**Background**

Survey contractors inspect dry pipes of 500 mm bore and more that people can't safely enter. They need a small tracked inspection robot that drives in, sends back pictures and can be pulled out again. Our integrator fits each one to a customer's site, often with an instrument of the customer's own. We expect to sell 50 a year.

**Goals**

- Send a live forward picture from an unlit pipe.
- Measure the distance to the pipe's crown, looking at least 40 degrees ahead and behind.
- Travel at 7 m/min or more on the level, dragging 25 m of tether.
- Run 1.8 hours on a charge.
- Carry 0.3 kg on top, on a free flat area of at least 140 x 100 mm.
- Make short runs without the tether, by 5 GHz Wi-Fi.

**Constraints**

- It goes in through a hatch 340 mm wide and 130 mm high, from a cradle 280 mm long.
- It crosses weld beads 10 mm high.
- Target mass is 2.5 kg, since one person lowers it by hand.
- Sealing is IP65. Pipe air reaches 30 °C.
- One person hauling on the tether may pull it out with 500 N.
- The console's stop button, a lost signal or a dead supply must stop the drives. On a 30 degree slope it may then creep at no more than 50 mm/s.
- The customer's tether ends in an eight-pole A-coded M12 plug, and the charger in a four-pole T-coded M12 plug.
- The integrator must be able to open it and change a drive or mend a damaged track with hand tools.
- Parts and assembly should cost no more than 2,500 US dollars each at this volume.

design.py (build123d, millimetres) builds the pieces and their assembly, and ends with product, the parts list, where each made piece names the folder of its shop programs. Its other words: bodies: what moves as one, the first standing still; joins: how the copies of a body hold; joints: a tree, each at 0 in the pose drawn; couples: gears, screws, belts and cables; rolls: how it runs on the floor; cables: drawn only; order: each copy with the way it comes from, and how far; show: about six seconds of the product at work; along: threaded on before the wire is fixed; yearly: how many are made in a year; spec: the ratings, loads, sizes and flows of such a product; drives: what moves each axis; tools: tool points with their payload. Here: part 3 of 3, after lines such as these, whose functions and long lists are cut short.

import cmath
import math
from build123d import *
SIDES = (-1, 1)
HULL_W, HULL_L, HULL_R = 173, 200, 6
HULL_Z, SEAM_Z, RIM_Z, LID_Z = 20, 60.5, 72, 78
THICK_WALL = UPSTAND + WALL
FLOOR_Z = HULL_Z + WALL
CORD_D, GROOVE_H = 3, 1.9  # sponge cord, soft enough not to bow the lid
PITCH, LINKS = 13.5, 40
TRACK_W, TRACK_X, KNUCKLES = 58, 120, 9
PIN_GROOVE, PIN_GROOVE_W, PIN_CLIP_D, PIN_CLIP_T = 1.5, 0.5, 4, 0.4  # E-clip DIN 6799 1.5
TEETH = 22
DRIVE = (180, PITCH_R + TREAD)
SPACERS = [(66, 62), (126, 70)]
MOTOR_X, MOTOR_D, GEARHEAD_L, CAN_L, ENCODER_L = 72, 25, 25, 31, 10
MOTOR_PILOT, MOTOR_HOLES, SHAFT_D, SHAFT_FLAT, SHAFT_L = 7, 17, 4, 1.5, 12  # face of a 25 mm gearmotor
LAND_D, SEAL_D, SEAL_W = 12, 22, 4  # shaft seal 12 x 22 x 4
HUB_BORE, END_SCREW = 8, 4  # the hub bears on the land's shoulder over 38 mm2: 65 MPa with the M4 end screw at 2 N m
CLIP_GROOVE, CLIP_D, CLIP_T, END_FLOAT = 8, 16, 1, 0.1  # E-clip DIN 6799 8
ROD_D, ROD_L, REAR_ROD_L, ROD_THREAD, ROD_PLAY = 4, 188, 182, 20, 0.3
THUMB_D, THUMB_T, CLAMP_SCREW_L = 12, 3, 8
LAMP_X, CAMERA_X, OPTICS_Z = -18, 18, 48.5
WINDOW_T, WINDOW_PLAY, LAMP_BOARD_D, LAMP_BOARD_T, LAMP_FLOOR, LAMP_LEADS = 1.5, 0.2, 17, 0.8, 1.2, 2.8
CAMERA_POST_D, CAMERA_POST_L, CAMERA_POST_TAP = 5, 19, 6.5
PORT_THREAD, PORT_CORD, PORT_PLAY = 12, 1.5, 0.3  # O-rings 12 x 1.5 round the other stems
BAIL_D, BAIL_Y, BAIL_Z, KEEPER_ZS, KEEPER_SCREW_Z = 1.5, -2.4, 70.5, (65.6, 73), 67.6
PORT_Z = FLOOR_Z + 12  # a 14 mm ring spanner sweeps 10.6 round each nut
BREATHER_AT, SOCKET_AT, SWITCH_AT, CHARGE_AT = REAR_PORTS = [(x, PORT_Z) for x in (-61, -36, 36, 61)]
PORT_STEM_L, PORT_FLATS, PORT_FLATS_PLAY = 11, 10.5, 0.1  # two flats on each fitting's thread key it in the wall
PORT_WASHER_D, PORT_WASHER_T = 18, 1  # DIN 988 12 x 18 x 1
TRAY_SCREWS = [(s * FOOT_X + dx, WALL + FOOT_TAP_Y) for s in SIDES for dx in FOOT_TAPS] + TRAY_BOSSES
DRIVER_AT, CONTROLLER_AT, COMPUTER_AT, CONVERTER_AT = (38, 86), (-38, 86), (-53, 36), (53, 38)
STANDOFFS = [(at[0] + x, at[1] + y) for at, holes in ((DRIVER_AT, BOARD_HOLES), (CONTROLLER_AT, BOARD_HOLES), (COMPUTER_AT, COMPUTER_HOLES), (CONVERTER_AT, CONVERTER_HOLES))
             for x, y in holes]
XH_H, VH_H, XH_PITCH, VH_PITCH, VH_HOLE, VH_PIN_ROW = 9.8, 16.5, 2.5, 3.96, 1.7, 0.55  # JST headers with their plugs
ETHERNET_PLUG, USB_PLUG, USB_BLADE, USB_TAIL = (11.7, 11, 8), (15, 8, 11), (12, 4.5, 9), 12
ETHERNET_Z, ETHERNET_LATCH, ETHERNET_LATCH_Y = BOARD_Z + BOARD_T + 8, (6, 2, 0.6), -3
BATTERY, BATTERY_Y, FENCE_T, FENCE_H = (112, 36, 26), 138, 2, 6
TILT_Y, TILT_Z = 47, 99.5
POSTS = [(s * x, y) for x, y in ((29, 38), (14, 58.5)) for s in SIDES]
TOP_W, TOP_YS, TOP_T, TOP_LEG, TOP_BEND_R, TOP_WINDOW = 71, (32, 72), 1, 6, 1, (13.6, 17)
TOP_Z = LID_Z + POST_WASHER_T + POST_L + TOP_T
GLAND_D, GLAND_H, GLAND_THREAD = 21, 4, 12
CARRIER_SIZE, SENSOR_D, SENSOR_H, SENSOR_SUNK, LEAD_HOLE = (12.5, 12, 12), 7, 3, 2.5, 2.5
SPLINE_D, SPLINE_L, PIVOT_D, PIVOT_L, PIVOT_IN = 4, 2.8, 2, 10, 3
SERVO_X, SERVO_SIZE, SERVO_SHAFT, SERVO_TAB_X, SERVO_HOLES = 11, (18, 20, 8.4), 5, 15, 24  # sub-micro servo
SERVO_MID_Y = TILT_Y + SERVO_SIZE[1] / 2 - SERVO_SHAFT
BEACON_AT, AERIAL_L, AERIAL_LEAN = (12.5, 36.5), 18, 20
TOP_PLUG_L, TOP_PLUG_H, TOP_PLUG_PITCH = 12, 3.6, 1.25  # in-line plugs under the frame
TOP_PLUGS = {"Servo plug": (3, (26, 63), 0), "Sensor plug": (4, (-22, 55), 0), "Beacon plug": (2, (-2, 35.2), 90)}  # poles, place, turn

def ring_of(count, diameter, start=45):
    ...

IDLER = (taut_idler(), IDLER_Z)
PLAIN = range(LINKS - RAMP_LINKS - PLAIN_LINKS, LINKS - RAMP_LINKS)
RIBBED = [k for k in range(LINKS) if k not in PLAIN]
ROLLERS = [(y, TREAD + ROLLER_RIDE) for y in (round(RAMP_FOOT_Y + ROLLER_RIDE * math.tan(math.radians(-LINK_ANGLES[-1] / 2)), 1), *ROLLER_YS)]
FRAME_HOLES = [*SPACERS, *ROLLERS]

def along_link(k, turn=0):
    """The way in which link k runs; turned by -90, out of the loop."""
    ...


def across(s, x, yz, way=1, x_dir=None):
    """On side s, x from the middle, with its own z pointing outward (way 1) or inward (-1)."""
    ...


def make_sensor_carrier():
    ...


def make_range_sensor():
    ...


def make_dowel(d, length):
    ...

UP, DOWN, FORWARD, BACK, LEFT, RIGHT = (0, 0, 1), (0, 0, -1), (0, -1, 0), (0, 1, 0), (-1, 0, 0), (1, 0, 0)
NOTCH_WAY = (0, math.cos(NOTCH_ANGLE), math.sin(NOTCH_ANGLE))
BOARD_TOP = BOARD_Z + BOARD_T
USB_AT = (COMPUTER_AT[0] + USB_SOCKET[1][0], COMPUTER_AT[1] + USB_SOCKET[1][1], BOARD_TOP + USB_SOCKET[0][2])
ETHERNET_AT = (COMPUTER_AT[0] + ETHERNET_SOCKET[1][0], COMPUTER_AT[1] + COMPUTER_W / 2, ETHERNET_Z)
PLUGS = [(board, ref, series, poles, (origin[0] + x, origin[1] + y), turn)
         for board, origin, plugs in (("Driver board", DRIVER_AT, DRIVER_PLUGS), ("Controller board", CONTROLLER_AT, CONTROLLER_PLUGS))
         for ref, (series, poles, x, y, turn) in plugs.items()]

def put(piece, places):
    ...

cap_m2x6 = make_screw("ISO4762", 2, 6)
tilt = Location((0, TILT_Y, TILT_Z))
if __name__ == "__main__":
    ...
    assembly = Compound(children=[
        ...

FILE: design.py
        *put(cap_m2x6, [across(1, SERVO_TAB_X, (SERVO_MID_Y + s * SERVO_HOLES / 2, TILT_Z), -1) for s in SIDES]),  # Servo screw
        tilt * make_sensor_carrier(),  # Sensor carrier-1
        across(-1, CARRIER_SIZE[0] / 2 - PIVOT_IN, (TILT_Y, TILT_Z)) * make_dowel(PIVOT_D, PIVOT_L),  # Pivot pin-1
        tilt * Pos(0, 0, CARRIER_SIZE[2] / 2 - SENSOR_SUNK) * make_range_sensor(),  # Range sensor-1
    ])


# ---------------------------------------------------------------- product

def copies(name, first, last=None):
    return [f"{name}-{k}" for k in range(first, (last or first) + 1)]


def on_side(k, name, each=1):
    """The copies of a piece on the left (k = 0) or the right (k = 1)."""
    return copies(name, k * each + 1, (k + 1) * each)


def made(name, material, finish, **more):
    return {name: {"folder": name.lower().replace(" ", "_"), "material": material, "finish": finish, **more}}


def bought(name, what, finish=None, **more):
    return {name: {"bought": what, **({"finish": finish} if finish else {}), **more}}


def thread(male, d, pitch, start, end):
    return {"male": male, "d": d, "pitch": pitch, "from": list(start), "to": list(end)}


def step(names, way, travel):
    return {"put": [names] if isinstance(names, str) else names, "from": list(way), "travel": travel}


ALLOY, SHEET, STAINLESS, ACETAL = "aluminium 6061-T6", "aluminium 5052-H32", "stainless steel 303", "acetal (POM)"
GREY, BRIGHT, BLACK, ANODISED = "#b4b8b3 paint", "stainless steel", "black plastic", "#26272b anodised aluminium"
GEARMOTOR = "DC gear motor 25 mm, 12 V, spur gearbox 172:1, 43 rpm, 0.5 N m rated, 1.8 N m and 1.8 A stall, with 3.3 V Hall encoder"
SERVO = "sub-micro coreless servo 5 V with steel gears, 0.15 N m stall, 20 x 8.4 x 18"
AERIAL = "quarter-wave whip aerial 5 GHz on an insulated lug base with U.FL jack"
CATCH = "toggle catch 26 mm with wire bail"
NAMES = ("left", "right")

PIECES = {
    **made("Hull tub", "PA12", GREY), **made("Lid frame", "PA12", GREY), **made("Lid panel", "PC", "#17171a plastic"),
    **made("Cross rod", "stainless steel 304", BRIGHT, threads=[thread(True, ROD_D, 0.7, (0, 0, s * ROD_L / 2), (0, 0, s * (ROD_L / 2 - ROD_THREAD))) for s in SIDES]),
    **made("Rear rod", "stainless steel 304", BRIGHT), **made("Side rail", "stainless steel 304", BRIGHT),
    **made("Rod clamp", ALLOY, "white paint"), **made("Thumb nut", ALLOY, "#c81e28 anodised aluminium"),
    **made("Left inner plate", SHEET, ANODISED), **made("Right inner plate", SHEET, ANODISED), **made("Outer plate", SHEET, ANODISED),
    **made("Spacer", ALLOY, "aluminium"), **made("Roller pin", STAINLESS, BRIGHT),
    **made("Road roller", ACETAL, BLACK), **made("Idler", ACETAL, BLACK), **made("Idler axle", ALLOY, "aluminium"), **made("Idler sleeve", ALLOY, "aluminium"),
    **made("Motor carrier", ALLOY, "aluminium"), **made("Seal housing", ALLOY, "aluminium"), **made("Eye plate", ALLOY, "aluminium"),
    **made("Drive axle", STAINLESS, BRIGHT), **made("Sprocket hub", ALLOY, "aluminium"), **made("Sprocket disc", ACETAL, BLACK),
    # the pads are polyether TPU of 70 Shore A, which bears water and fuses to the PA12 of the links
    **made("Track chain", "PA12", "#2e3138 plastic"), **made("Hinge pin", "stainless steel 304", BRIGHT), **made("Track pad", "TPU", "#383b43 rubber"),
    **made("Plain pad", "TPU", "#383b43 rubber"),
    **made("Lamp bezel", ALLOY, "aluminium"), **made("Lamp window", "PC", "clear"), **made("Lamp board", "FR4", "white plastic"),
    **made("Camera bezel", ALLOY, ANODISED), **made("Camera window", "PC", "#202028 clear"), **made("Camera post", ALLOY, "aluminium"),
    **made("Tray foot", ALLOY, "aluminium"), **made("Tray", SHEET, "aluminium"), **made("Battery strap", SHEET, "aluminium"),
    **made("Battery foam", "foam", "dark grey foam"), **made("Battery liner", "foam", "dark grey foam"),
    **made("Driver board", "FR4", "#1d6b3a plastic"), **made("Controller board", "FR4", "#1d6b3a plastic"),
    **made("Top post", ALLOY, "aluminium"), **made("Top frame", "stainless steel 304", BRIGHT), **made("Servo post", ALLOY, "aluminium"),
    **made("Pivot post", ALLOY, "aluminium"), **made("Sensor carrier", "PA6", "white plastic"),

    **bought("Gearmotor", GEARMOTOR, "zinc steel", material="steel", grams=92, threads=[thread(False, 3, 0.5, (x, 0, 0), (x, 0, -6)) for x in (-MOTOR_HOLES / 2, MOTOR_HOLES / 2)]),
    **bought("Gearmotor shaft", GEARMOTOR, BRIGHT, material="steel", grams=2), **bought("Encoder", GEARMOTOR, BLACK, material="ABS", grams=6),
    **bought("Servo", SERVO, BLACK, material="ABS", grams=5.5), **bought("Servo output", SERVO, BRIGHT, material="steel", grams=0.5),
    **bought("Catch", CATCH, "#4a4d57 paint", material="steel", grams=7), **bought("Catch bail", CATCH, BRIGHT, material="stainless steel 304", grams=2),
    **bought("Keeper", "keeper for a toggle catch", "blackened steel", material="steel", grams=0.7, threads=[thread(False, 2, 0.4, (0, KEEPER_SCREW_Z, 0), (0, KEEPER_SCREW_Z, 3.6))]),
    **bought("Lid gasket", f"soft closed-cell EPDM foam cord {CORD_D} mm, spliced", "black foam", material="foam", grams=1.5),
    **bought("Lip seal", f"shaft seal {LAND_D} x {SEAL_D} x {SEAL_W} NBR with dust lip", "black rubber", material="rubber NBR", grams=1.6),
    **bought("Camera seal", "bonded seal M10, stainless ring 16 x 1.5 with NBR lip", BRIGHT, material="stainless steel 304", grams=1.2),
    **bought("Axle end washer", "thick washer M4, DIN 7349, 200 HV", BRIGHT, material="stainless steel 304"), **bought("Post washer", "large washer M3, ISO 7093", "blackened steel", material="stainless steel 304"),
    **bought("Camera", "USB board camera 5 V 1 W, M12 x 0.5 cone lens", BLACK, material="FR4", grams=12),
    **bought("Range sensor", "time-of-flight distance sensor module 5 V, I2C", BLACK, material="PC", grams=0.3),
    **bought("Computer", "single-board computer 40 x 40 with Ethernet and dual-band Wi-Fi, 5 V 3 W", "#1c3f94 paint", material="FR4", grams=22),
    **bought("USB plug", "angled USB-A plug on the camera's lead", BLACK, material="PVC", grams=4), **bought("Ethernet plug", "RJ45 plug", "clear", material="PC", grams=1.5),
    **bought("Converter", "step-down converter module 12 V to 5 V 3 A", "#1c3f94 paint", material="FR4", grams=12),
    **bought("Battery", "lithium-polymer battery pack 11.1 V 3 Ah with protection and balancing board, thermistor and pull tab", "#2b5fb4 plastic", material="PVC", grams=235),
    **{name: {"bought": f"{what}, with two flats on its thread", "finish": finish, "material": material, "grams": grams,
              "threads": [thread(True, PORT_THREAD, 1, (0, 0, 0), (0, 0, -PORT_STEM_L))]} for name, what, finish, material, grams in (
        ("Main switch", "sealed latching push switch M12, IP67, 12 V 5 A", BRIGHT, "stainless steel 304", 9),
        ("Tether socket", "panel socket M12 A-coded, 8 poles, IP67", "nickel", "brass", 16),
        ("Charge socket", "panel socket M12 T-coded, 4 poles, IP67", "nickel", "brass", 16),
        ("Breather", "membrane vent plug M12 x 1, IP68", BLACK, "PA6", 2.5))},
    **bought("Charge cap", "push-on dust cap for an M12 socket", "black rubber", material="rubber NBR", grams=1.2),
    **bought("Panel washer", f"shim washer {PORT_THREAD} x {PORT_WASHER_D} x {PORT_WASHER_T}, DIN 988", BRIGHT, material="stainless steel 304"),
    **bought("Panel nut", "panel nut M12 x 1, 14 across flats", "nickel", material="brass", grams=1.4, threads=[thread(False, PORT_THREAD, 1, (0, 0, 0), (0, 0, 3))]),
    **bought("Recovery eye", "eye bolt M5 x 13, stainless", BRIGHT, material="stainless steel 304", grams=11, threads=[thread(True, 5, 0.8, (0, 0, 0), (0, 0, -13))]),
    **bought("Lid gland", "low feed-through gland M12 x 1.5, potted round its leads, IP67", "#0e0e10 plastic", material="PA6", grams=3, threads=[thread(True, GLAND_THREAD, 1.5, (0, 0, 0), (0, 0, -10))]),
    **bought("Aerial", AERIAL, BRIGHT, material="stainless steel 304"), **bought("Aerial base", AERIAL, "white plastic", material="PTFE", grams=0.3),
    **{name: {"bought": f"sealed in-line connector, {poles} poles, socket and keyed plug", "finish": BLACK, "material": "PA6", "grams": 0.15 * poles} for name, (poles, _, _) in TOP_PLUGS.items()},
    **bought("Beacon LED", "LED 5", "#e0202a plastic"),  # its legs are sealed in glue-lined sleeves
    **{f"Plug {series}{poles}": {"bought": f"JST {series} connector, {poles} poles, header and keyed plug", "finish": "white plastic", "material": "PA6", "grams": 0.4 * poles} for _, _, series, poles, _, _ in PLUGS},
    **bought("Clamp screw", f"ISO7380 M4x{CLAMP_SCREW_L}", "#3c8fe0 anodised aluminium"),
    **bought("Keeper screw", "countersunk screw M2 x 5, ISO 7046", BRIGHT, material="steel", threads=[thread(True, 2, 0.4, (0, 0, -1), (0, 0, -5))]),
    **bought("Flange nut", "serrated flange nut M4, DIN 6923", BRIGHT, material="stainless steel 304", threads=[thread(False, 4, 0.7, (0, 0, 0), (0, 0, 4.5))]),
    **bought("Foot screw", "ISO7045 M2x8", GREY), **bought("Side lid screw", "ISO4762 M3x20", "blackened steel"),
    # the bearings are the sealed stainless kind, 2RS
    **{name: {"bought": what} for name, what in {
        "Drive bearing inner": "BEARING 6800", "Drive bearing outer": "BEARING 6800", "Idler bearing inner": "BEARING 6803", "Idler bearing outer": "BEARING 6803",
        "Carrier O-ring": "ORING 27x1.5", "Housing O-ring": "ORING 21x1.5", "Lamp O-ring": "ORING 12x1.5", "Panel O-ring": "ORING 12x1.5",
        "Frame insert": "INSERT M4x8", "Hull insert": "INSERT M3x5", "Standoff": "STANDOFF M3x8", "Axle clip": f"DIN6799 {CLIP_GROOVE}",
        "Pivot pin": "ISO2338 2x10", "Idler pin": "ISO2338 4x12", "Sprocket dowel": "ISO2338 4x20"}.items()},
    **{name: {"bought": what, "finish": BRIGHT} for name, what in {
        "Pin clip": f"DIN6799 {PIN_GROOVE}", "Lid screw": "ISO4762 M3x10", "Catch screw": "ISO7380 M3x6", "Rod nut": "ISO4032 M4", "Rod thin nut": "ISO4035 M4", "Rail set screw": "ISO4026 M3x3",
        "Inner plate screw": "ISO10642 M3x10", "Outer plate screw": "ISO7380 M3x8", "Frame screw": "ISO4762 M4x10",
        "Idler washer": "ISO7089 M4", "Idler pivot screw": "ISO7380 M4x10", "Idler lock screw": "ISO7380 M4x10",
        "Motor screw": "ISO4762 M3x8", "Flange screw": "ISO4762 M3x10", "Shaft set screw": "ISO4026 M4x4",
        "Sprocket bolt": "ISO7380 M3x25", "Sprocket nut": "ISO10511 M3", "Hub set screw": "ISO4026 M4x10", "Axle end screw": f"ISO4762 M{END_SCREW}x10",
        "Lamp nut": "ISO4035 M12x1", "Camera nut": "ISO4035 M10x0.75", "Lower camera screw": "ISO7380 M2.5x10", "Upper camera screw": "ISO7380 M2.5x8",
        "Camera board screw": "ISO4762 M2.5x6", "Tray screw": "ISO7380 M3x6", "Board screw": "ISO7380 M3x6",
        "Strap screw": "ISO7380 M3x6", "Gland nut": "ISO4035 M12x1.5", "Post screw": "ISO7380 M3x10", "Top frame screw": "ISO7380 M3x6",
        "Block screw": "ISO4762 M2x6", "Servo screw": "ISO4762 M2x6"}.items()},
}

PLUG_COPIES = [(f"Plug {p[2]}{p[3]}-{sum(q[2:4] == p[2:4] for q in PLUGS[:k + 1])}", f"{p[0]}-1") for k, p in enumerate(PLUGS)]
BODIES = {"frame": ["Hull tub-1"], "sensor head": ["Sensor carrier-1", "Servo output-1", "Range sensor-1"]}
JOINTS = [{"name": "sensor tilt", "type": "hinge", "on": "frame", "moves": "sensor head", "at": [0, TILT_Y, TILT_Z], "axis": [1, 0, 0], "range": [-45, 45]}]
# The servo's peak is its stall torque. A track drive's peak is set by its bridge's 1 A limit: 21 N of pull, against 12 N at which the track slips.
# At 11.1 V a drive runs 30 rpm, or 0.15 m/s, under 0.4 N m; level travel with payload and 25 m of tether asks 0.27 N m.
DRIVES = [{"joint": "sensor tilt", "by": ["Servo-1", "Servo output-1"], "rated": 0.05, "peak": 0.15, "speed": 60}]
COUPLES, TRACK_UNITS = [], []
# The nuts of lamp, camera, gland and the four rear fittings clamp plastic, and take 1.5 N m at most; the post screws take 0.3 N m.
# The rear fittings' nuts bear on washers, at 4.4 MPa.
JOINS = [
    # the knurled inserts are melted in, and the standoffs clinched
    *[[name, "Hull tub-1", "press"] for name in copies("Frame insert", 1, 8) + copies("Hull insert", 1, 12)],
    *[[name, "Tray-1", "press"] for name in copies("Standoff", 1, len(STANDOFFS))],
    # only the header is soldered; its plug, drawn in one with it, pulls out
    *[[plug, board, "solder"] for plug, board in PLUG_COPIES],
    ["Lid gasket-1", "Hull tub-1", "glue"],  # a bead of contact adhesive on the groove's floor
    ["Lid panel-1", "Lid frame-1", "glue"], ["Battery foam-1", "Battery strap-1", "glue"], ["Battery liner-1", "Hull tub-1", "glue"], ["Beacon LED-1", "Top frame-1", "glue"],
    ["Lamp board-1", "Lamp bezel-1", "glue"], ["Lamp window-1", "Lamp bezel-1", "glue"], ["Camera window-1", "Camera bezel-1", "glue"],
    ["USB plug-1", "Computer-1", "press"], ["Ethernet plug-1", "Computer-1", "snap"], ["Charge cap-1", "Charge socket-1", "press"],
    *[[f"{name}-1", "Top frame-1", "glue"] for name in TOP_PLUGS],
    ["Pivot pin-1", "Pivot post-1", "press"], ["Range sensor-1", "Sensor carrier-1", "glue"],
    ["Servo output-1", "Sensor carrier-1", "press"],  # the servo's spline, drawn round, bites into the nylon
    # what passes through the hull or the lid without an O-ring is bedded in a sealant that lets go again
    *[[name, "Hull tub-1", "glue"] for name in [*copies("Foot screw", 1, 6), "Lower camera screw-1", "Upper camera screw-1", "Recovery eye-1"]],
    *[[name, "Lid panel-1", "glue"] for name in [*copies("Post screw", 1, 4), *copies("Post washer", 1, 8), "Lid gland-1"]],
]
ORDER = [
    {"put": ["Hull tub-1"]},
    step(copies("Hull insert", 1, 4), FORWARD, 10), step(copies("Hull insert", 5, 12), UP, 55),
    {"group": "camera port", "steps": [{"put": ["Camera bezel-1"]}, step("Camera window-1", FORWARD, 10), step("Camera seal-1", BACK, 20)]},
    step("@camera port", FORWARD, 20), {"put": ["Camera nut-1"], "path": [[0, 12, 0], [0, 0, 45]]},
    {"group": "camera", "steps": [{"put": ["Camera-1"]}, step(copies("Camera post", 1, 2), FORWARD, 30), step(copies("Camera board screw", 1, 2), BACK, 12)]},
    {"put": ["@camera"], "path": [[0, 16, 0], [0, 0, 50]]}, step(["Lower camera screw-1", "Upper camera screw-1"], FORWARD, 15),
    step(copies("Panel O-ring", 1, 4), BACK, 10), step(["Breather-1", "Tether socket-1", "Main switch-1", "Charge socket-1"], BACK, 25),
    *[{"put": copies(name, 1, 4), "path": [[0, -18, 0], [0, 0, 55]]} for name in ("Panel washer", "Panel nut")], step("Charge cap-1", BACK, 12),
    {"put": ["Eye plate-1"], "path": [[0, -4, 0], [0, 0, 55]]}, step("Recovery eye-1", BACK, 20),
]

for k, (s, side) in enumerate(zip(SIDES, NAMES)):
    out, inward = (s, 0, 0), (-s, 0, 0)
    one = {name: f"{name}-{k + 1}" for name in PIECES}
    drive_inner, drive_outer, idler_inner, idler_outer, discs, dowels = (
        on_side(k, name, 2) for name in ("Drive bearing inner", "Drive bearing outer", "Idler bearing inner", "Idler bearing outer", "Sprocket disc", "Sprocket dowel"))
    pins, clips = on_side(k, "Hinge pin", LINKS), on_side(k, "Pin clip", LINKS)
    pads = on_side(k, "Track pad", len(RIBBED)) + on_side(k, "Plain pad", len(PLAIN))
    rollers = on_side(k, "Road roller", len(ROLLERS))
    on_axle = [one[name] for name in ("Drive axle", "Gearmotor shaft", "Shaft set screw", "Axle clip", "Sprocket hub", "Hub set screw", "Axle end washer", "Axle end screw")]
    wheels = {f"{side} drive": (DRIVE, [*on_axle, *discs, *dowels, *drive_inner, *on_side(k, "Sprocket bolt", 4), *on_side(k, "Sprocket nut", 4)]),
              f"{side} idler": (IDLER, [one["Idler"], *idler_outer]),
              **{f"{side} {which} roller": (centre, [roller]) for which, centre, roller in zip(("front", "middle", "rear"), ROLLERS, rollers)}}
    for name, (centre, members) in wheels.items():
        BODIES[name] = members
        JOINTS.append({"name": name, "type": "hinge", "on": "frame", "moves": name, "at": [s * TRACK_X, *centre], "axis": [1, 0, 0]})
        if centre != DRIVE:
            COUPLES.append({"follows": name, "drive": f"{side} drive", "between": [members[0], discs[centre != IDLER]], "belt": one["Track chain"]})
    DRIVES.append({"joint": f"{side} drive", "by": [one["Gearmotor"], one["Gearmotor shaft"]], "rated": 0.5, "peak": 1.0, "speed": 180})
    JOINS += [*[[pin, one["Track chain"], "linked"] for pin in pins], *[[clip, pin, "snap"] for clip, pin in zip(clips, pins)],
              *[[pad, one["Track chain"], "overmould"] for pad in pads],
              [drive_inner[1], one["Drive axle"], "press"], [drive_outer[0], one["Seal housing"], "press"], [one["Lip seal"], one["Seal housing"], "press"],
              [one["Axle clip"], one["Drive axle"], "snap"], *[[dowel, one["Sprocket hub"], "press"] for dowel in dowels],
              *[[ring, one["Idler"], "press"] for ring in idler_outer], [one["Idler pin"], one["Idler axle"], "press"]]
    ORDER.append(step(on_side(k, "Frame insert", 4), out, 12))
    TRACK_UNITS.append([
        {"group": f"{side} eccentric", "steps": [{"put": [one["Idler axle"]]}, step(one["Idler pin"], inward, 15)]},
        {"group": f"{side} idler wheel", "steps": [
            {"put": [one["Idler"]]}, step([idler_inner[0], idler_outer[0]], inward, 10), step([idler_inner[1], idler_outer[1]], out, 10),
            step(f"@{side} eccentric", inward, 50), step(one["Idler sleeve"], out, 10)]},
        {"group": f"{side} track frame", "steps": [
            {"put": [f"{side.title()} inner plate-1"]}, step([*on_side(k, "Spacer", len(SPACERS)), *on_side(k, "Roller pin", len(ROLLERS))], out, 10),
            step(on_side(k, "Inner plate screw", len(FRAME_HOLES)), inward, 15), step(rollers, out, 60), step(f"@{side} idler wheel", out, 65),
            step(one["Outer plate"], out, 15), step(on_side(k, "Outer plate screw", len(FRAME_HOLES)), out, 12),
            step(one["Idler washer"], out, 5), step([one["Idler pivot screw"], one["Idler lock screw"]], out, 15)]},
        step(f"@{side} track frame", out, 15), step(on_side(k, "Frame screw", 4), out, 70),
        # each drive is one cartridge, which comes out sideways once its sprocket and four screws are off
        {"group": f"{side} axle", "steps": [{"put": [one["Drive axle"]]}, step([drive_inner[1], drive_outer[1]], inward, 30)]},
        {"group": f"{side} bearing unit", "steps": [
            {"put": [one["Seal housing"]]}, step([drive_inner[0], drive_outer[0]], inward, 10), step(one["Housing O-ring"], inward, 10), step(f"@{side} axle", out, 35),
            step(one["Axle clip"], UP, 20), step(one["Lip seal"], out, 35)]},
        {"group": f"{side} drive cartridge", "steps": [
            {"put": [one["Motor carrier"]]}, step(one["Carrier O-ring"], inward, 20), step([one["Gearmotor"], one["Gearmotor shaft"], one["Encoder"]], inward, 20),
            step(on_side(k, "Motor screw", 2), out, 25), step(f"@{side} bearing unit", out, 20), step(one["Shaft set screw"], NOTCH_WAY, 25)]},
        step(f"@{side} drive cartridge", out, 90), step(on_side(k, "Flange screw", 4), out, 15),
        {"group": f"{side} sprocket", "steps": [
            {"put": [one["Sprocket hub"]]}, step(dowels, out, 20), step(discs[0], inward, 12), step(discs[1], out, 12),
            step(on_side(k, "Sprocket bolt", 4), inward, 30), step(on_side(k, "Sprocket nut", 4), out, 10)]},
        step(f"@{side} sprocket", out, 45), step(one["Axle end washer"], out, 20), step(one["Axle end screw"], out, 25), step(one["Hub set screw"], NOTCH_WAY, 45),
        # the loose links get their pads, and are pinned on the bench; only the last pin goes in on the robot, with the idler swung back
        {"put": [one["Track chain"]], "in_place": "wound"}, *[step(pad, along_link(n, -90), 8) for n, pad in zip([*RIBBED, *PLAIN], pads)],
        step(pins, out, 62), *[step(clip, along_link(n, -90), 8) for n, clip in enumerate(clips)],
    ])

ORDER += [
    *TRACK_UNITS[0],
    *[{"group": clamp, "steps": [{"put": [screw]}, step(nut, BACK, 10), step(clamp, BACK, 10)]}
      for clamp, nut, screw in zip(copies("Rod clamp", 1, 2), copies("Thumb nut", 1, 2), copies("Clamp screw", 1, 2))],
    {"group": "rear rod", "steps": [{"put": ["Rear rod-1"]}, step("@Rod clamp-1", LEFT, 20), step("@Rod clamp-2", RIGHT, 20)]},
    {"put": ["@rear rod"], "path": [[8, 0, 0], [0, 30, 0]]},
    *TRACK_UNITS[1],
    {"put": copies("Tray foot", 1, 2), "path": [[0, 8, 0], [0, 0, 55]]}, step(copies("Foot screw", 1, 6), FORWARD, 12),
    {"group": "tray", "steps": [{"put": ["Tray-1"]}, step(copies("Standoff", 1, len(STANDOFFS)), DOWN, 12)]},
    {"put": ["@tray"], "path": [[0, 3, 0], [0, 0, 50]]}, step(copies("Tray screw", 1, len(TRAY_SCREWS)), UP, 50),
    {"group": "lamp", "steps": [{"put": ["Lamp bezel-1"]}, step("Lamp board-1", FORWARD, 10), step("Lamp window-1", FORWARD, 10), step("Lamp O-ring-1", BACK, 20)]},
    step("@lamp", FORWARD, 20), {"put": ["Lamp nut-1"], "path": [[0, 12, 0], [0, 0, 45]]},
    *[{"group": board, "steps": [{"put": [board]}, step([plug for plug, on in PLUG_COPIES if on == board], UP, 10)]} for board in ("Driver board-1", "Controller board-1")],
    step("@Driver board-1", UP, 40), step("@Controller board-1", UP, 40), step(["Computer-1", "Converter-1"], UP, 40), step(copies("Board screw", 1, len(STANDOFFS)), UP, 45),
    step("USB plug-1", UP, 35), {"put": ["Ethernet plug-1"], "path": [[0, 12, 0], [0, 0, 35]]},
    step("Battery liner-1", UP, 55), step("Battery-1", UP, 55),
    {"group": "strap", "steps": [{"put": ["Battery strap-1"]}, step("Battery foam-1", DOWN, 10)]}, step("@strap", UP, 30), step(copies("Strap screw", 1, 2), UP, 30),
    {"group": "tilt unit", "steps": [
        {"put": ["Servo-1", "Servo output-1"]}, step(copies("Servo post", 1, 2), (1, 0, 0), 20), step(copies("Servo screw", 1, 2), (-1, 0, 0), 20),
        step("Sensor carrier-1", (-1, 0, 0), 10), step("Range sensor-1", UP, 8)]},
    {"group": "pivot", "steps": [{"put": ["Pivot post-1"]}, step("Pivot pin-1", (-1, 0, 0), 15)]},
    {"group": "top", "steps": [
        {"put": ["Top frame-1"]}, step("Beacon LED-1", UP, 12), step(copies("Top post", 1, 4), DOWN, 10), step(["Aerial-1", "Aerial base-1"], UP, 20), step(copies("Top frame screw", 1, 4), UP, 25),
        step("@tilt unit", UP, 15), {"put": ["@pivot"], "path": [[-5, 0, 0], [0, 0, 15]]}, step(copies("Block screw", 1, 4), DOWN, 25),
        step([f"{name}-1" for name in TOP_PLUGS], DOWN, 20)]},
    {"group": "lid", "steps": [
        {"put": ["Lid frame-1"]}, step(copies("Keeper", 1, 2), FORWARD, 8), {"put": copies("Keeper screw", 1, 2), "path": [[0, 12, 0], [0, 0, -15]]},
        step("Lid panel-1", UP, 10), step("Lid gland-1", UP, 15), step("Gland nut-1", DOWN, 20), step(copies("Post washer", 1, 4), UP, 10), step(copies("Post washer", 5, 8), DOWN, 20),
        step("@top", UP, 15), step(copies("Post screw", 1, 4), DOWN, 20)]},
    step("Lid gasket-1", UP, 10), step("@lid", UP, 35), step(copies("Lid screw", 1, 2), UP, 30), step(copies("Side lid screw", 1, 2), UP, 50),
    *[{"put": [catch, bail], "path": [[0, 0, 0.9], [0, -10, 0]]} for catch, bail in zip(copies("Catch", 1, 2), copies("Catch bail", 1, 2))], step(copies("Catch screw", 1, 4), FORWARD, 12),
    {"group": "front rod", "steps": [
        {"put": ["Cross rod-1"]}, *[step(f"{name}-{k}", way, 20) for k, way in ((1, LEFT), (2, RIGHT)) for name in ("Flange nut", "Side rail", "Rod thin nut", "Rod nut")]]},
    step("@front rod", FORWARD, 235), step(copies("Rail set screw", 1, 2), UP, 10),
]


RED, DARK, LIGHT = "#b02020 rubber", "black rubber", "#c8c8c8 rubber"


def run(d, finish, *points):
    """A cable through (point, direction) pairs on the frame, or (point, direction, body)."""
    return {"d": d, "finish": finish, "through": [[p[2] if len(p) > 2 else "frame", list(p[0]), list(p[1])] for p in points]}


def plug_top(board, ref):
    series, xy = next((p[2], p[4]) for p in PLUGS if p[:2] == (f"{board} board", ref))
    return (*xy, BOARD_TOP + (XH_H if series == "XH" else VH_H))


def arch(start, end, top, d):
    """Points of a lead that rises from start, runs level at top and comes down on end."""
    way = (Vector(*end[:2]) - Vector(*start[:2]))
    radius, way = min(4 * d, way.length / 2 - 0.1), way.normalized()
    over = [Vector(*p[:2], top) + way * radius * s for p, s in ((start, 1), (end, -1))]
    return [(start, UP), *[((*start[:2], top - radius), UP)] * (top - radius > start[2] + 1), *[(tuple(p), tuple(way)) for p in over],
            *[((*end[:2], top - radius), DOWN)] * (top - radius > end[2] + 1), (end, DOWN)]


def leads(d, apart, *points, finishes=(RED, DARK)):
    """Leads side by side along the way through points, the step apart from each other."""
    return [run(d, finish, *[(tuple(Vector(p) + Vector(apart) * (k - (len(finishes) - 1) / 2)), way) for p, way in points]) for k, finish in enumerate(finishes)]


def to_rear(start, x, top, d, tail):
    """Points of a lead from a plug over the battery, and under the motors to a fitting in the rear wall."""
    return [*arch(start, (x, 162, 44), top, d), ((x, 174, PORT_Z), BACK), ((x, HULL_L - tail, PORT_Z), BACK)]


def through_gland(pole):
    """Points of a lead from its pole of the controller's lid plug to the top of the gland, with a loop that lets the lid lift 100."""
    (x, y, z), (dx, dy) = plug_top("Controller", "J5"), GLAND_SLOTS[pole]
    loop = [((x + dy, y + 12, 59.5 - dx), BACK), ((-32 + dy, 92, 59 - dx), BACK), ((-23, 101 - dy, 58.5 - dx), RIGHT), ((-13 - dy, 92, 58 - dx), FORWARD), ((-11 - dy, 58, 58 - dx), FORWARD)]
    return [((x + XH_PITCH * (pole - 4), y, z), UP), *loop, *[((dx, TILT_Y + dy, high), UP) for high in (68, LID_Z + GLAND_H)]]


def top_pole(name, k, end):
    """Where a lead enters (end -1) or leaves (1) pole k of an in-line plug under the top frame."""
    poles, place, turn = TOP_PLUGS[name]
    point = Vector(TOP_PLUG_PITCH * (k - (poles - 1) / 2), end * TOP_PLUG_L / 2).rotate(Axis.Z, -turn)
    return tuple(Vector(*place, TOP_Z - TOP_T - TOP_PLUG_H / 2) + point), RIGHT if turn else BACK


GLAND_SLOTS, SERVO_LEADS_X = ring_of(9, 3.4, -40), TOP_PLUGS["Servo plug"][1][0] - TOP_PLUG_PITCH
ENCODER_X, MOTOR_TOP, BATTERY_TOP = MOTOR_X - GEARHEAD_L - CAN_L - ENCODER_L / 2, DRIVE[1] + MOTOR_D / 2, FLOOR_Z + BATTERY[2]

# Supply rails
#   11.1 V battery, 3.4 A at most: driver board J1, 5 A fuse, main switch on J2. Each branch behind the switch has its own fuse:
#     2 A for the converter (J6), 1.5 A for the controller (J7, leads of 0.14 mm2), 0.2 A for the tether's stop loop (J3).
#   12.6 V 1.5 A from a lithium charger: charge socket, driver J8, a diode and a 2 A fuse, ahead of the main switch.
#     The pack's thermistor (driver J9) goes to the charger on the socket's third pole, and to the processor.
#   11.1 V motor rail, 2.1 A with both bridges at their limit: behind the stop relay, whose coil runs through the stop loop and a latch.
#     Stop, brake and latch relay have 9 V coils, 70 mA together from a full pack.
#   3.3 V 0.5 A from the controller's first converter: processor, inclinometer, encoders and beacon.
#   5 V 3 A from the converter module: computer and camera.
# Left and right motor: a DRV8871 each, driver J4 and J5. The brake relay's break contacts short both motors whenever the stop loop opens, the supply fails
# Stop: the latch relay drops with the other two and stays off when the loop closes again. The processor reads loop and rail on J7, zeroes the bridges' inputs,
# and raises RUN anew only on the operator's start command. The console's stop, or 0.5 s without its signal, drops RUN and so cuts the rail, by Wi-Fi too.
# Lamp, 2 W and about 280 lm: 350 mA from a dimmable step-down driver behind a 0.5 A fuse, controller J4.
# Servo, range sensor (on a bus of its own) and beacon: controller J5, one lead to a pole, through the lid gland to a plug each under the top frame.
# The gland comes potted round its leads; their crimped ends pass the lid and the nut, and then click into the housing of J5.
# Computer: serial line on controller J6, camera on USB, tether on Ethernet, aerial on U.FL. For short runs by Wi-Fi a bridging plug takes the tether's place.
# The serial lead has the only five-pole plug, with its fifth pole empty, so it can't be swapped with an encoder's or the charge socket's lead.
# The tether plugs into the rear socket and is tied to the eye; it, the bridging plug, the charger and the console with the stop button are left out
# Light grey leads are sheathed signal cables of four cores
CABLES = [
    *leads(2, (VH_PITCH, 0, 0), *arch((22, BATTERY_Y + 13, BATTERY_TOP), plug_top("Driver", "J1"), 70, 2)),
    *leads(1, (1.2, 0, 0), *arch((48, BATTERY_Y + 13, BATTERY_TOP), plug_top("Driver", "J9"), 58, 1), finishes=(DARK, DARK)),
    *leads(2, (VH_PITCH, 0, 0), *to_rear(plug_top("Driver", "J2"), SWITCH_AT[0], 66, 2, 20)),
    *leads(1.4, (1.5, 0, 0), *to_rear(plug_top("Driver", "J8"), CHARGE_AT[0], 63, 1.4, 17), finishes=(RED, DARK, DARK)),
    *leads(1.2, (1.4, 0, 0), *to_rear(plug_top("Driver", "J3"), SOCKET_AT[0] + 2.4, 61, 1.2, 17)),
    run(3.4, "#2a6fb8 rubber", ((ETHERNET_AT[0], ETHERNET_AT[1] + ETHERNET_PLUG[1], ETHERNET_Z), BACK), ((-46, 96, 64), (0.15, 1, 0.15)), ((-39, 125, 65), (0.1, 1, 0)),
        *[((SOCKET_AT[0] - 2, y, z), way) for y, z, way in ((148, 61, (0, 1, -0.3)), (163, 46, DOWN), (177, PORT_Z, BACK), (HULL_L - 17, PORT_Z, BACK))]),
    *[lead for s, ref in zip(SIDES, ("J4", "J5")) for lead in leads(1.4, (XH_PITCH, 0, 0), *arch(plug_top("Driver", ref), (s * (ENCODER_X + 2), DRIVE[0] - 4, MOTOR_TOP - 0.7), 73.5, 1.4))],
    *[run(2, LIGHT, *arch(plug_top("Controller", ref), (s * (ENCODER_X - 1), DRIVE[0] - 8, MOTOR_TOP - 2.9), 71, 2)) for s, ref in zip(SIDES, ("J2", "J3"))],
    *leads(1.3, (0, XH_PITCH, 0), *arch(plug_top("Driver", "J7"), plug_top("Controller", "J1"), 58, 1.3), finishes=(RED, *[DARK] * 9)),
    *leads(1.4, (XH_PITCH, 0, 0), *arch(plug_top("Driver", "J6"), (CONVERTER_AT[0], CONVERTER_AT[1] + 9, BOARD_TOP + XH_H), 61, 1.4)),
    *leads(1.4, (0, 1.6, 0), *arch((CONVERTER_AT[0], CONVERTER_AT[1] - 9, BOARD_TOP + XH_H), (COMPUTER_AT[0] - 12, COMPUTER_AT[1] - 6, BOARD_TOP + 8), 70, 1.4)),
    run(2, LIGHT, *arch(plug_top("Controller", "J6"), (COMPUTER_AT[0] - 12, COMPUTER_AT[1] + 4, BOARD_TOP + 8), 63, 2)),
    run(2.5, DARK, ((USB_AT[0] + USB_TAIL, USB_AT[1], USB_AT[2] + USB_PLUG[2] / 2), RIGHT), ((-22, 30, 61), (0.75, 0.65, -0.1)), ((-5, 43, 54), (1, 0.4, -0.4)), ((8, 45, OPTICS_Z), RIGHT),
        ((CAMERA_X, 35, OPTICS_Z), FORWARD), ((CAMERA_X, THICK_WALL + CAMERA_POST_L + 6, OPTICS_Z), FORWARD)),
    *leads(1, (LAMP_LEADS, 0, 0), (plug_top("Controller", "J4"), UP), ((-9, 88, 64), FORWARD), ((LAMP_X, 58, 63), (-0.1, -1, -0.2)), ((LAMP_X, 24, OPTICS_Z), FORWARD), ((LAMP_X, -LAMP_FLOOR, OPTICS_Z), FORWARD)),
    # servo
    *[lead for k, finish in enumerate((RED, DARK, DARK)) for x in [SERVO_LEADS_X + TOP_PLUG_PITCH * k] for lead in (
        run(0.9, finish, *through_gland(k), ((8, TILT_Y + 1 - k, 88), (1, 0.1, 0)), ((20, 50 - k, 88), (1, 0.4, 0.1)), top_pole("Servo plug", k, -1)),
        run(0.9, finish, top_pole("Servo plug", k, 1), ((x, TOP_YS[1] + 4, TOP_Z + 1.5), UP), *[((x, y, TILT_Z), FORWARD) for y in (TOP_YS[1] - 1, SERVO_MID_Y + SERVO_SIZE[1] / 2)]))],
    # range sensor: the loop behind its plug gives slack for the tilt
    *[lead for k, (dx, dy) in enumerate(ring_of(4, 1)) for lead in (
        run(0.6, DARK, *through_gland(3 + k), ((-7, TILT_Y - 2 + 0.7 * k, 86.5), (-1, -0.3, 0.1)), ((-17, 42 + 0.8 * k, 88.5), (-1, 0, 0.2)), top_pole("Sensor plug", k, -1)),
        run(0.6, DARK, top_pole("Sensor plug", k, 1), ((-14, 69 - 0.8 * k, 88.5), RIGHT), ((-3 - 0.7 * k, 60, 87), (0.2, -1, 0)),
            *[((dx, TILT_Y + dy, TILT_Z + z), UP, "sensor head") for z in (-CARRIER_SIZE[2] / 2, CARRIER_SIZE[2] / 2 - SENSOR_SUNK)]))],
    # beacon
    *[lead for k, (s, finish) in enumerate(zip(SIDES, (RED, DARK))) for lead in (
        run(0.6, finish, *through_gland(7 + k), ((-6, 41.5 + k, 85.5), (-1, -0.4, 0.1)), ((-12.5 - k, 38, 88.5), (0, -1, 0.4)), top_pole("Beacon plug", k, -1)),
        run(0.6, finish, top_pole("Beacon plug", k, 1), ((7.5 - s / 2, 31.5, 90.7), FORWARD), ((7.5 - s / 2, 28.5, 95), UP), ((9.5 + s, 32, 102), (0.7, 0.7, 0)),
            ((BEACON_AT[0] + 1.25 * s, BEACON_AT[1], TOP_Z + 5), DOWN)))],
    # aerial
    run(1.2, DARK, ((COMPUTER_AT[0] + 16, COMPUTER_AT[1], BOARD_TOP), UP), ((-37, 48, 65), BACK), ((-28, 78, 68), BACK), ((-17, 89, 68), RIGHT), ((-6, 78, 64), FORWARD), ((-4, 58, 61), FORWARD),
        ((0, TILT_Y, 68), UP), ((0, TILT_Y, LID_Z + GLAND_H), UP),
        ((7, TILT_Y - 2, 88), (1, -0.3, 0)), ((21, 37, 85), (0.6, -0.8, 0)), ((25.5, 31, 85), (0.55, -0.8, 0.1)), ((POSTS[1][0], 27, 90), (0.15, 0, 1)), ((POSTS[1][0], POSTS[1][1] - 6, TOP_Z + 1), BACK)),
]


def drive_on(mm, seconds, tilt_to):
    turn = round(360 * mm / (TEETH * PITCH), 1)
    return {"move": {"roll": mm, "left drive": turn, "right drive": turn, "sensor tilt": tilt_to}, "seconds": seconds, "steady": True}


product = {
    "name": "Tracked pipe inspection robot", "yearly": 50,
    "pieces": PIECES, "bodies": BODIES, "joins": JOINS, "joints": JOINTS, "couples": COUPLES, "drives": DRIVES, "cables": CABLES, "order": ORDER,
    "rolls": {"along": [0, -1, 0], "wheels": []},
    "tools": [{"on": "Lid panel-1", "at": [0, 130, LID_Z], "payload_kg": 0.3}],
    "show": [{"light": True, "seconds": 0.3}, drive_on(150, 1, 45), drive_on(300, 1.5, -45), drive_on(300, 1.25, 30), drive_on(0, 2, 0)],
    "spec": {"grams": 2500, "size": [300, None, None], "volts": 11.1, "watts": 16, "run_hours": 1.8, "ip": 65,
             "loads": [{"on": "Recovery eye-1", "newtons": 500, "way": [0, 1, 0]}]},  # one person hauling on the tether
}
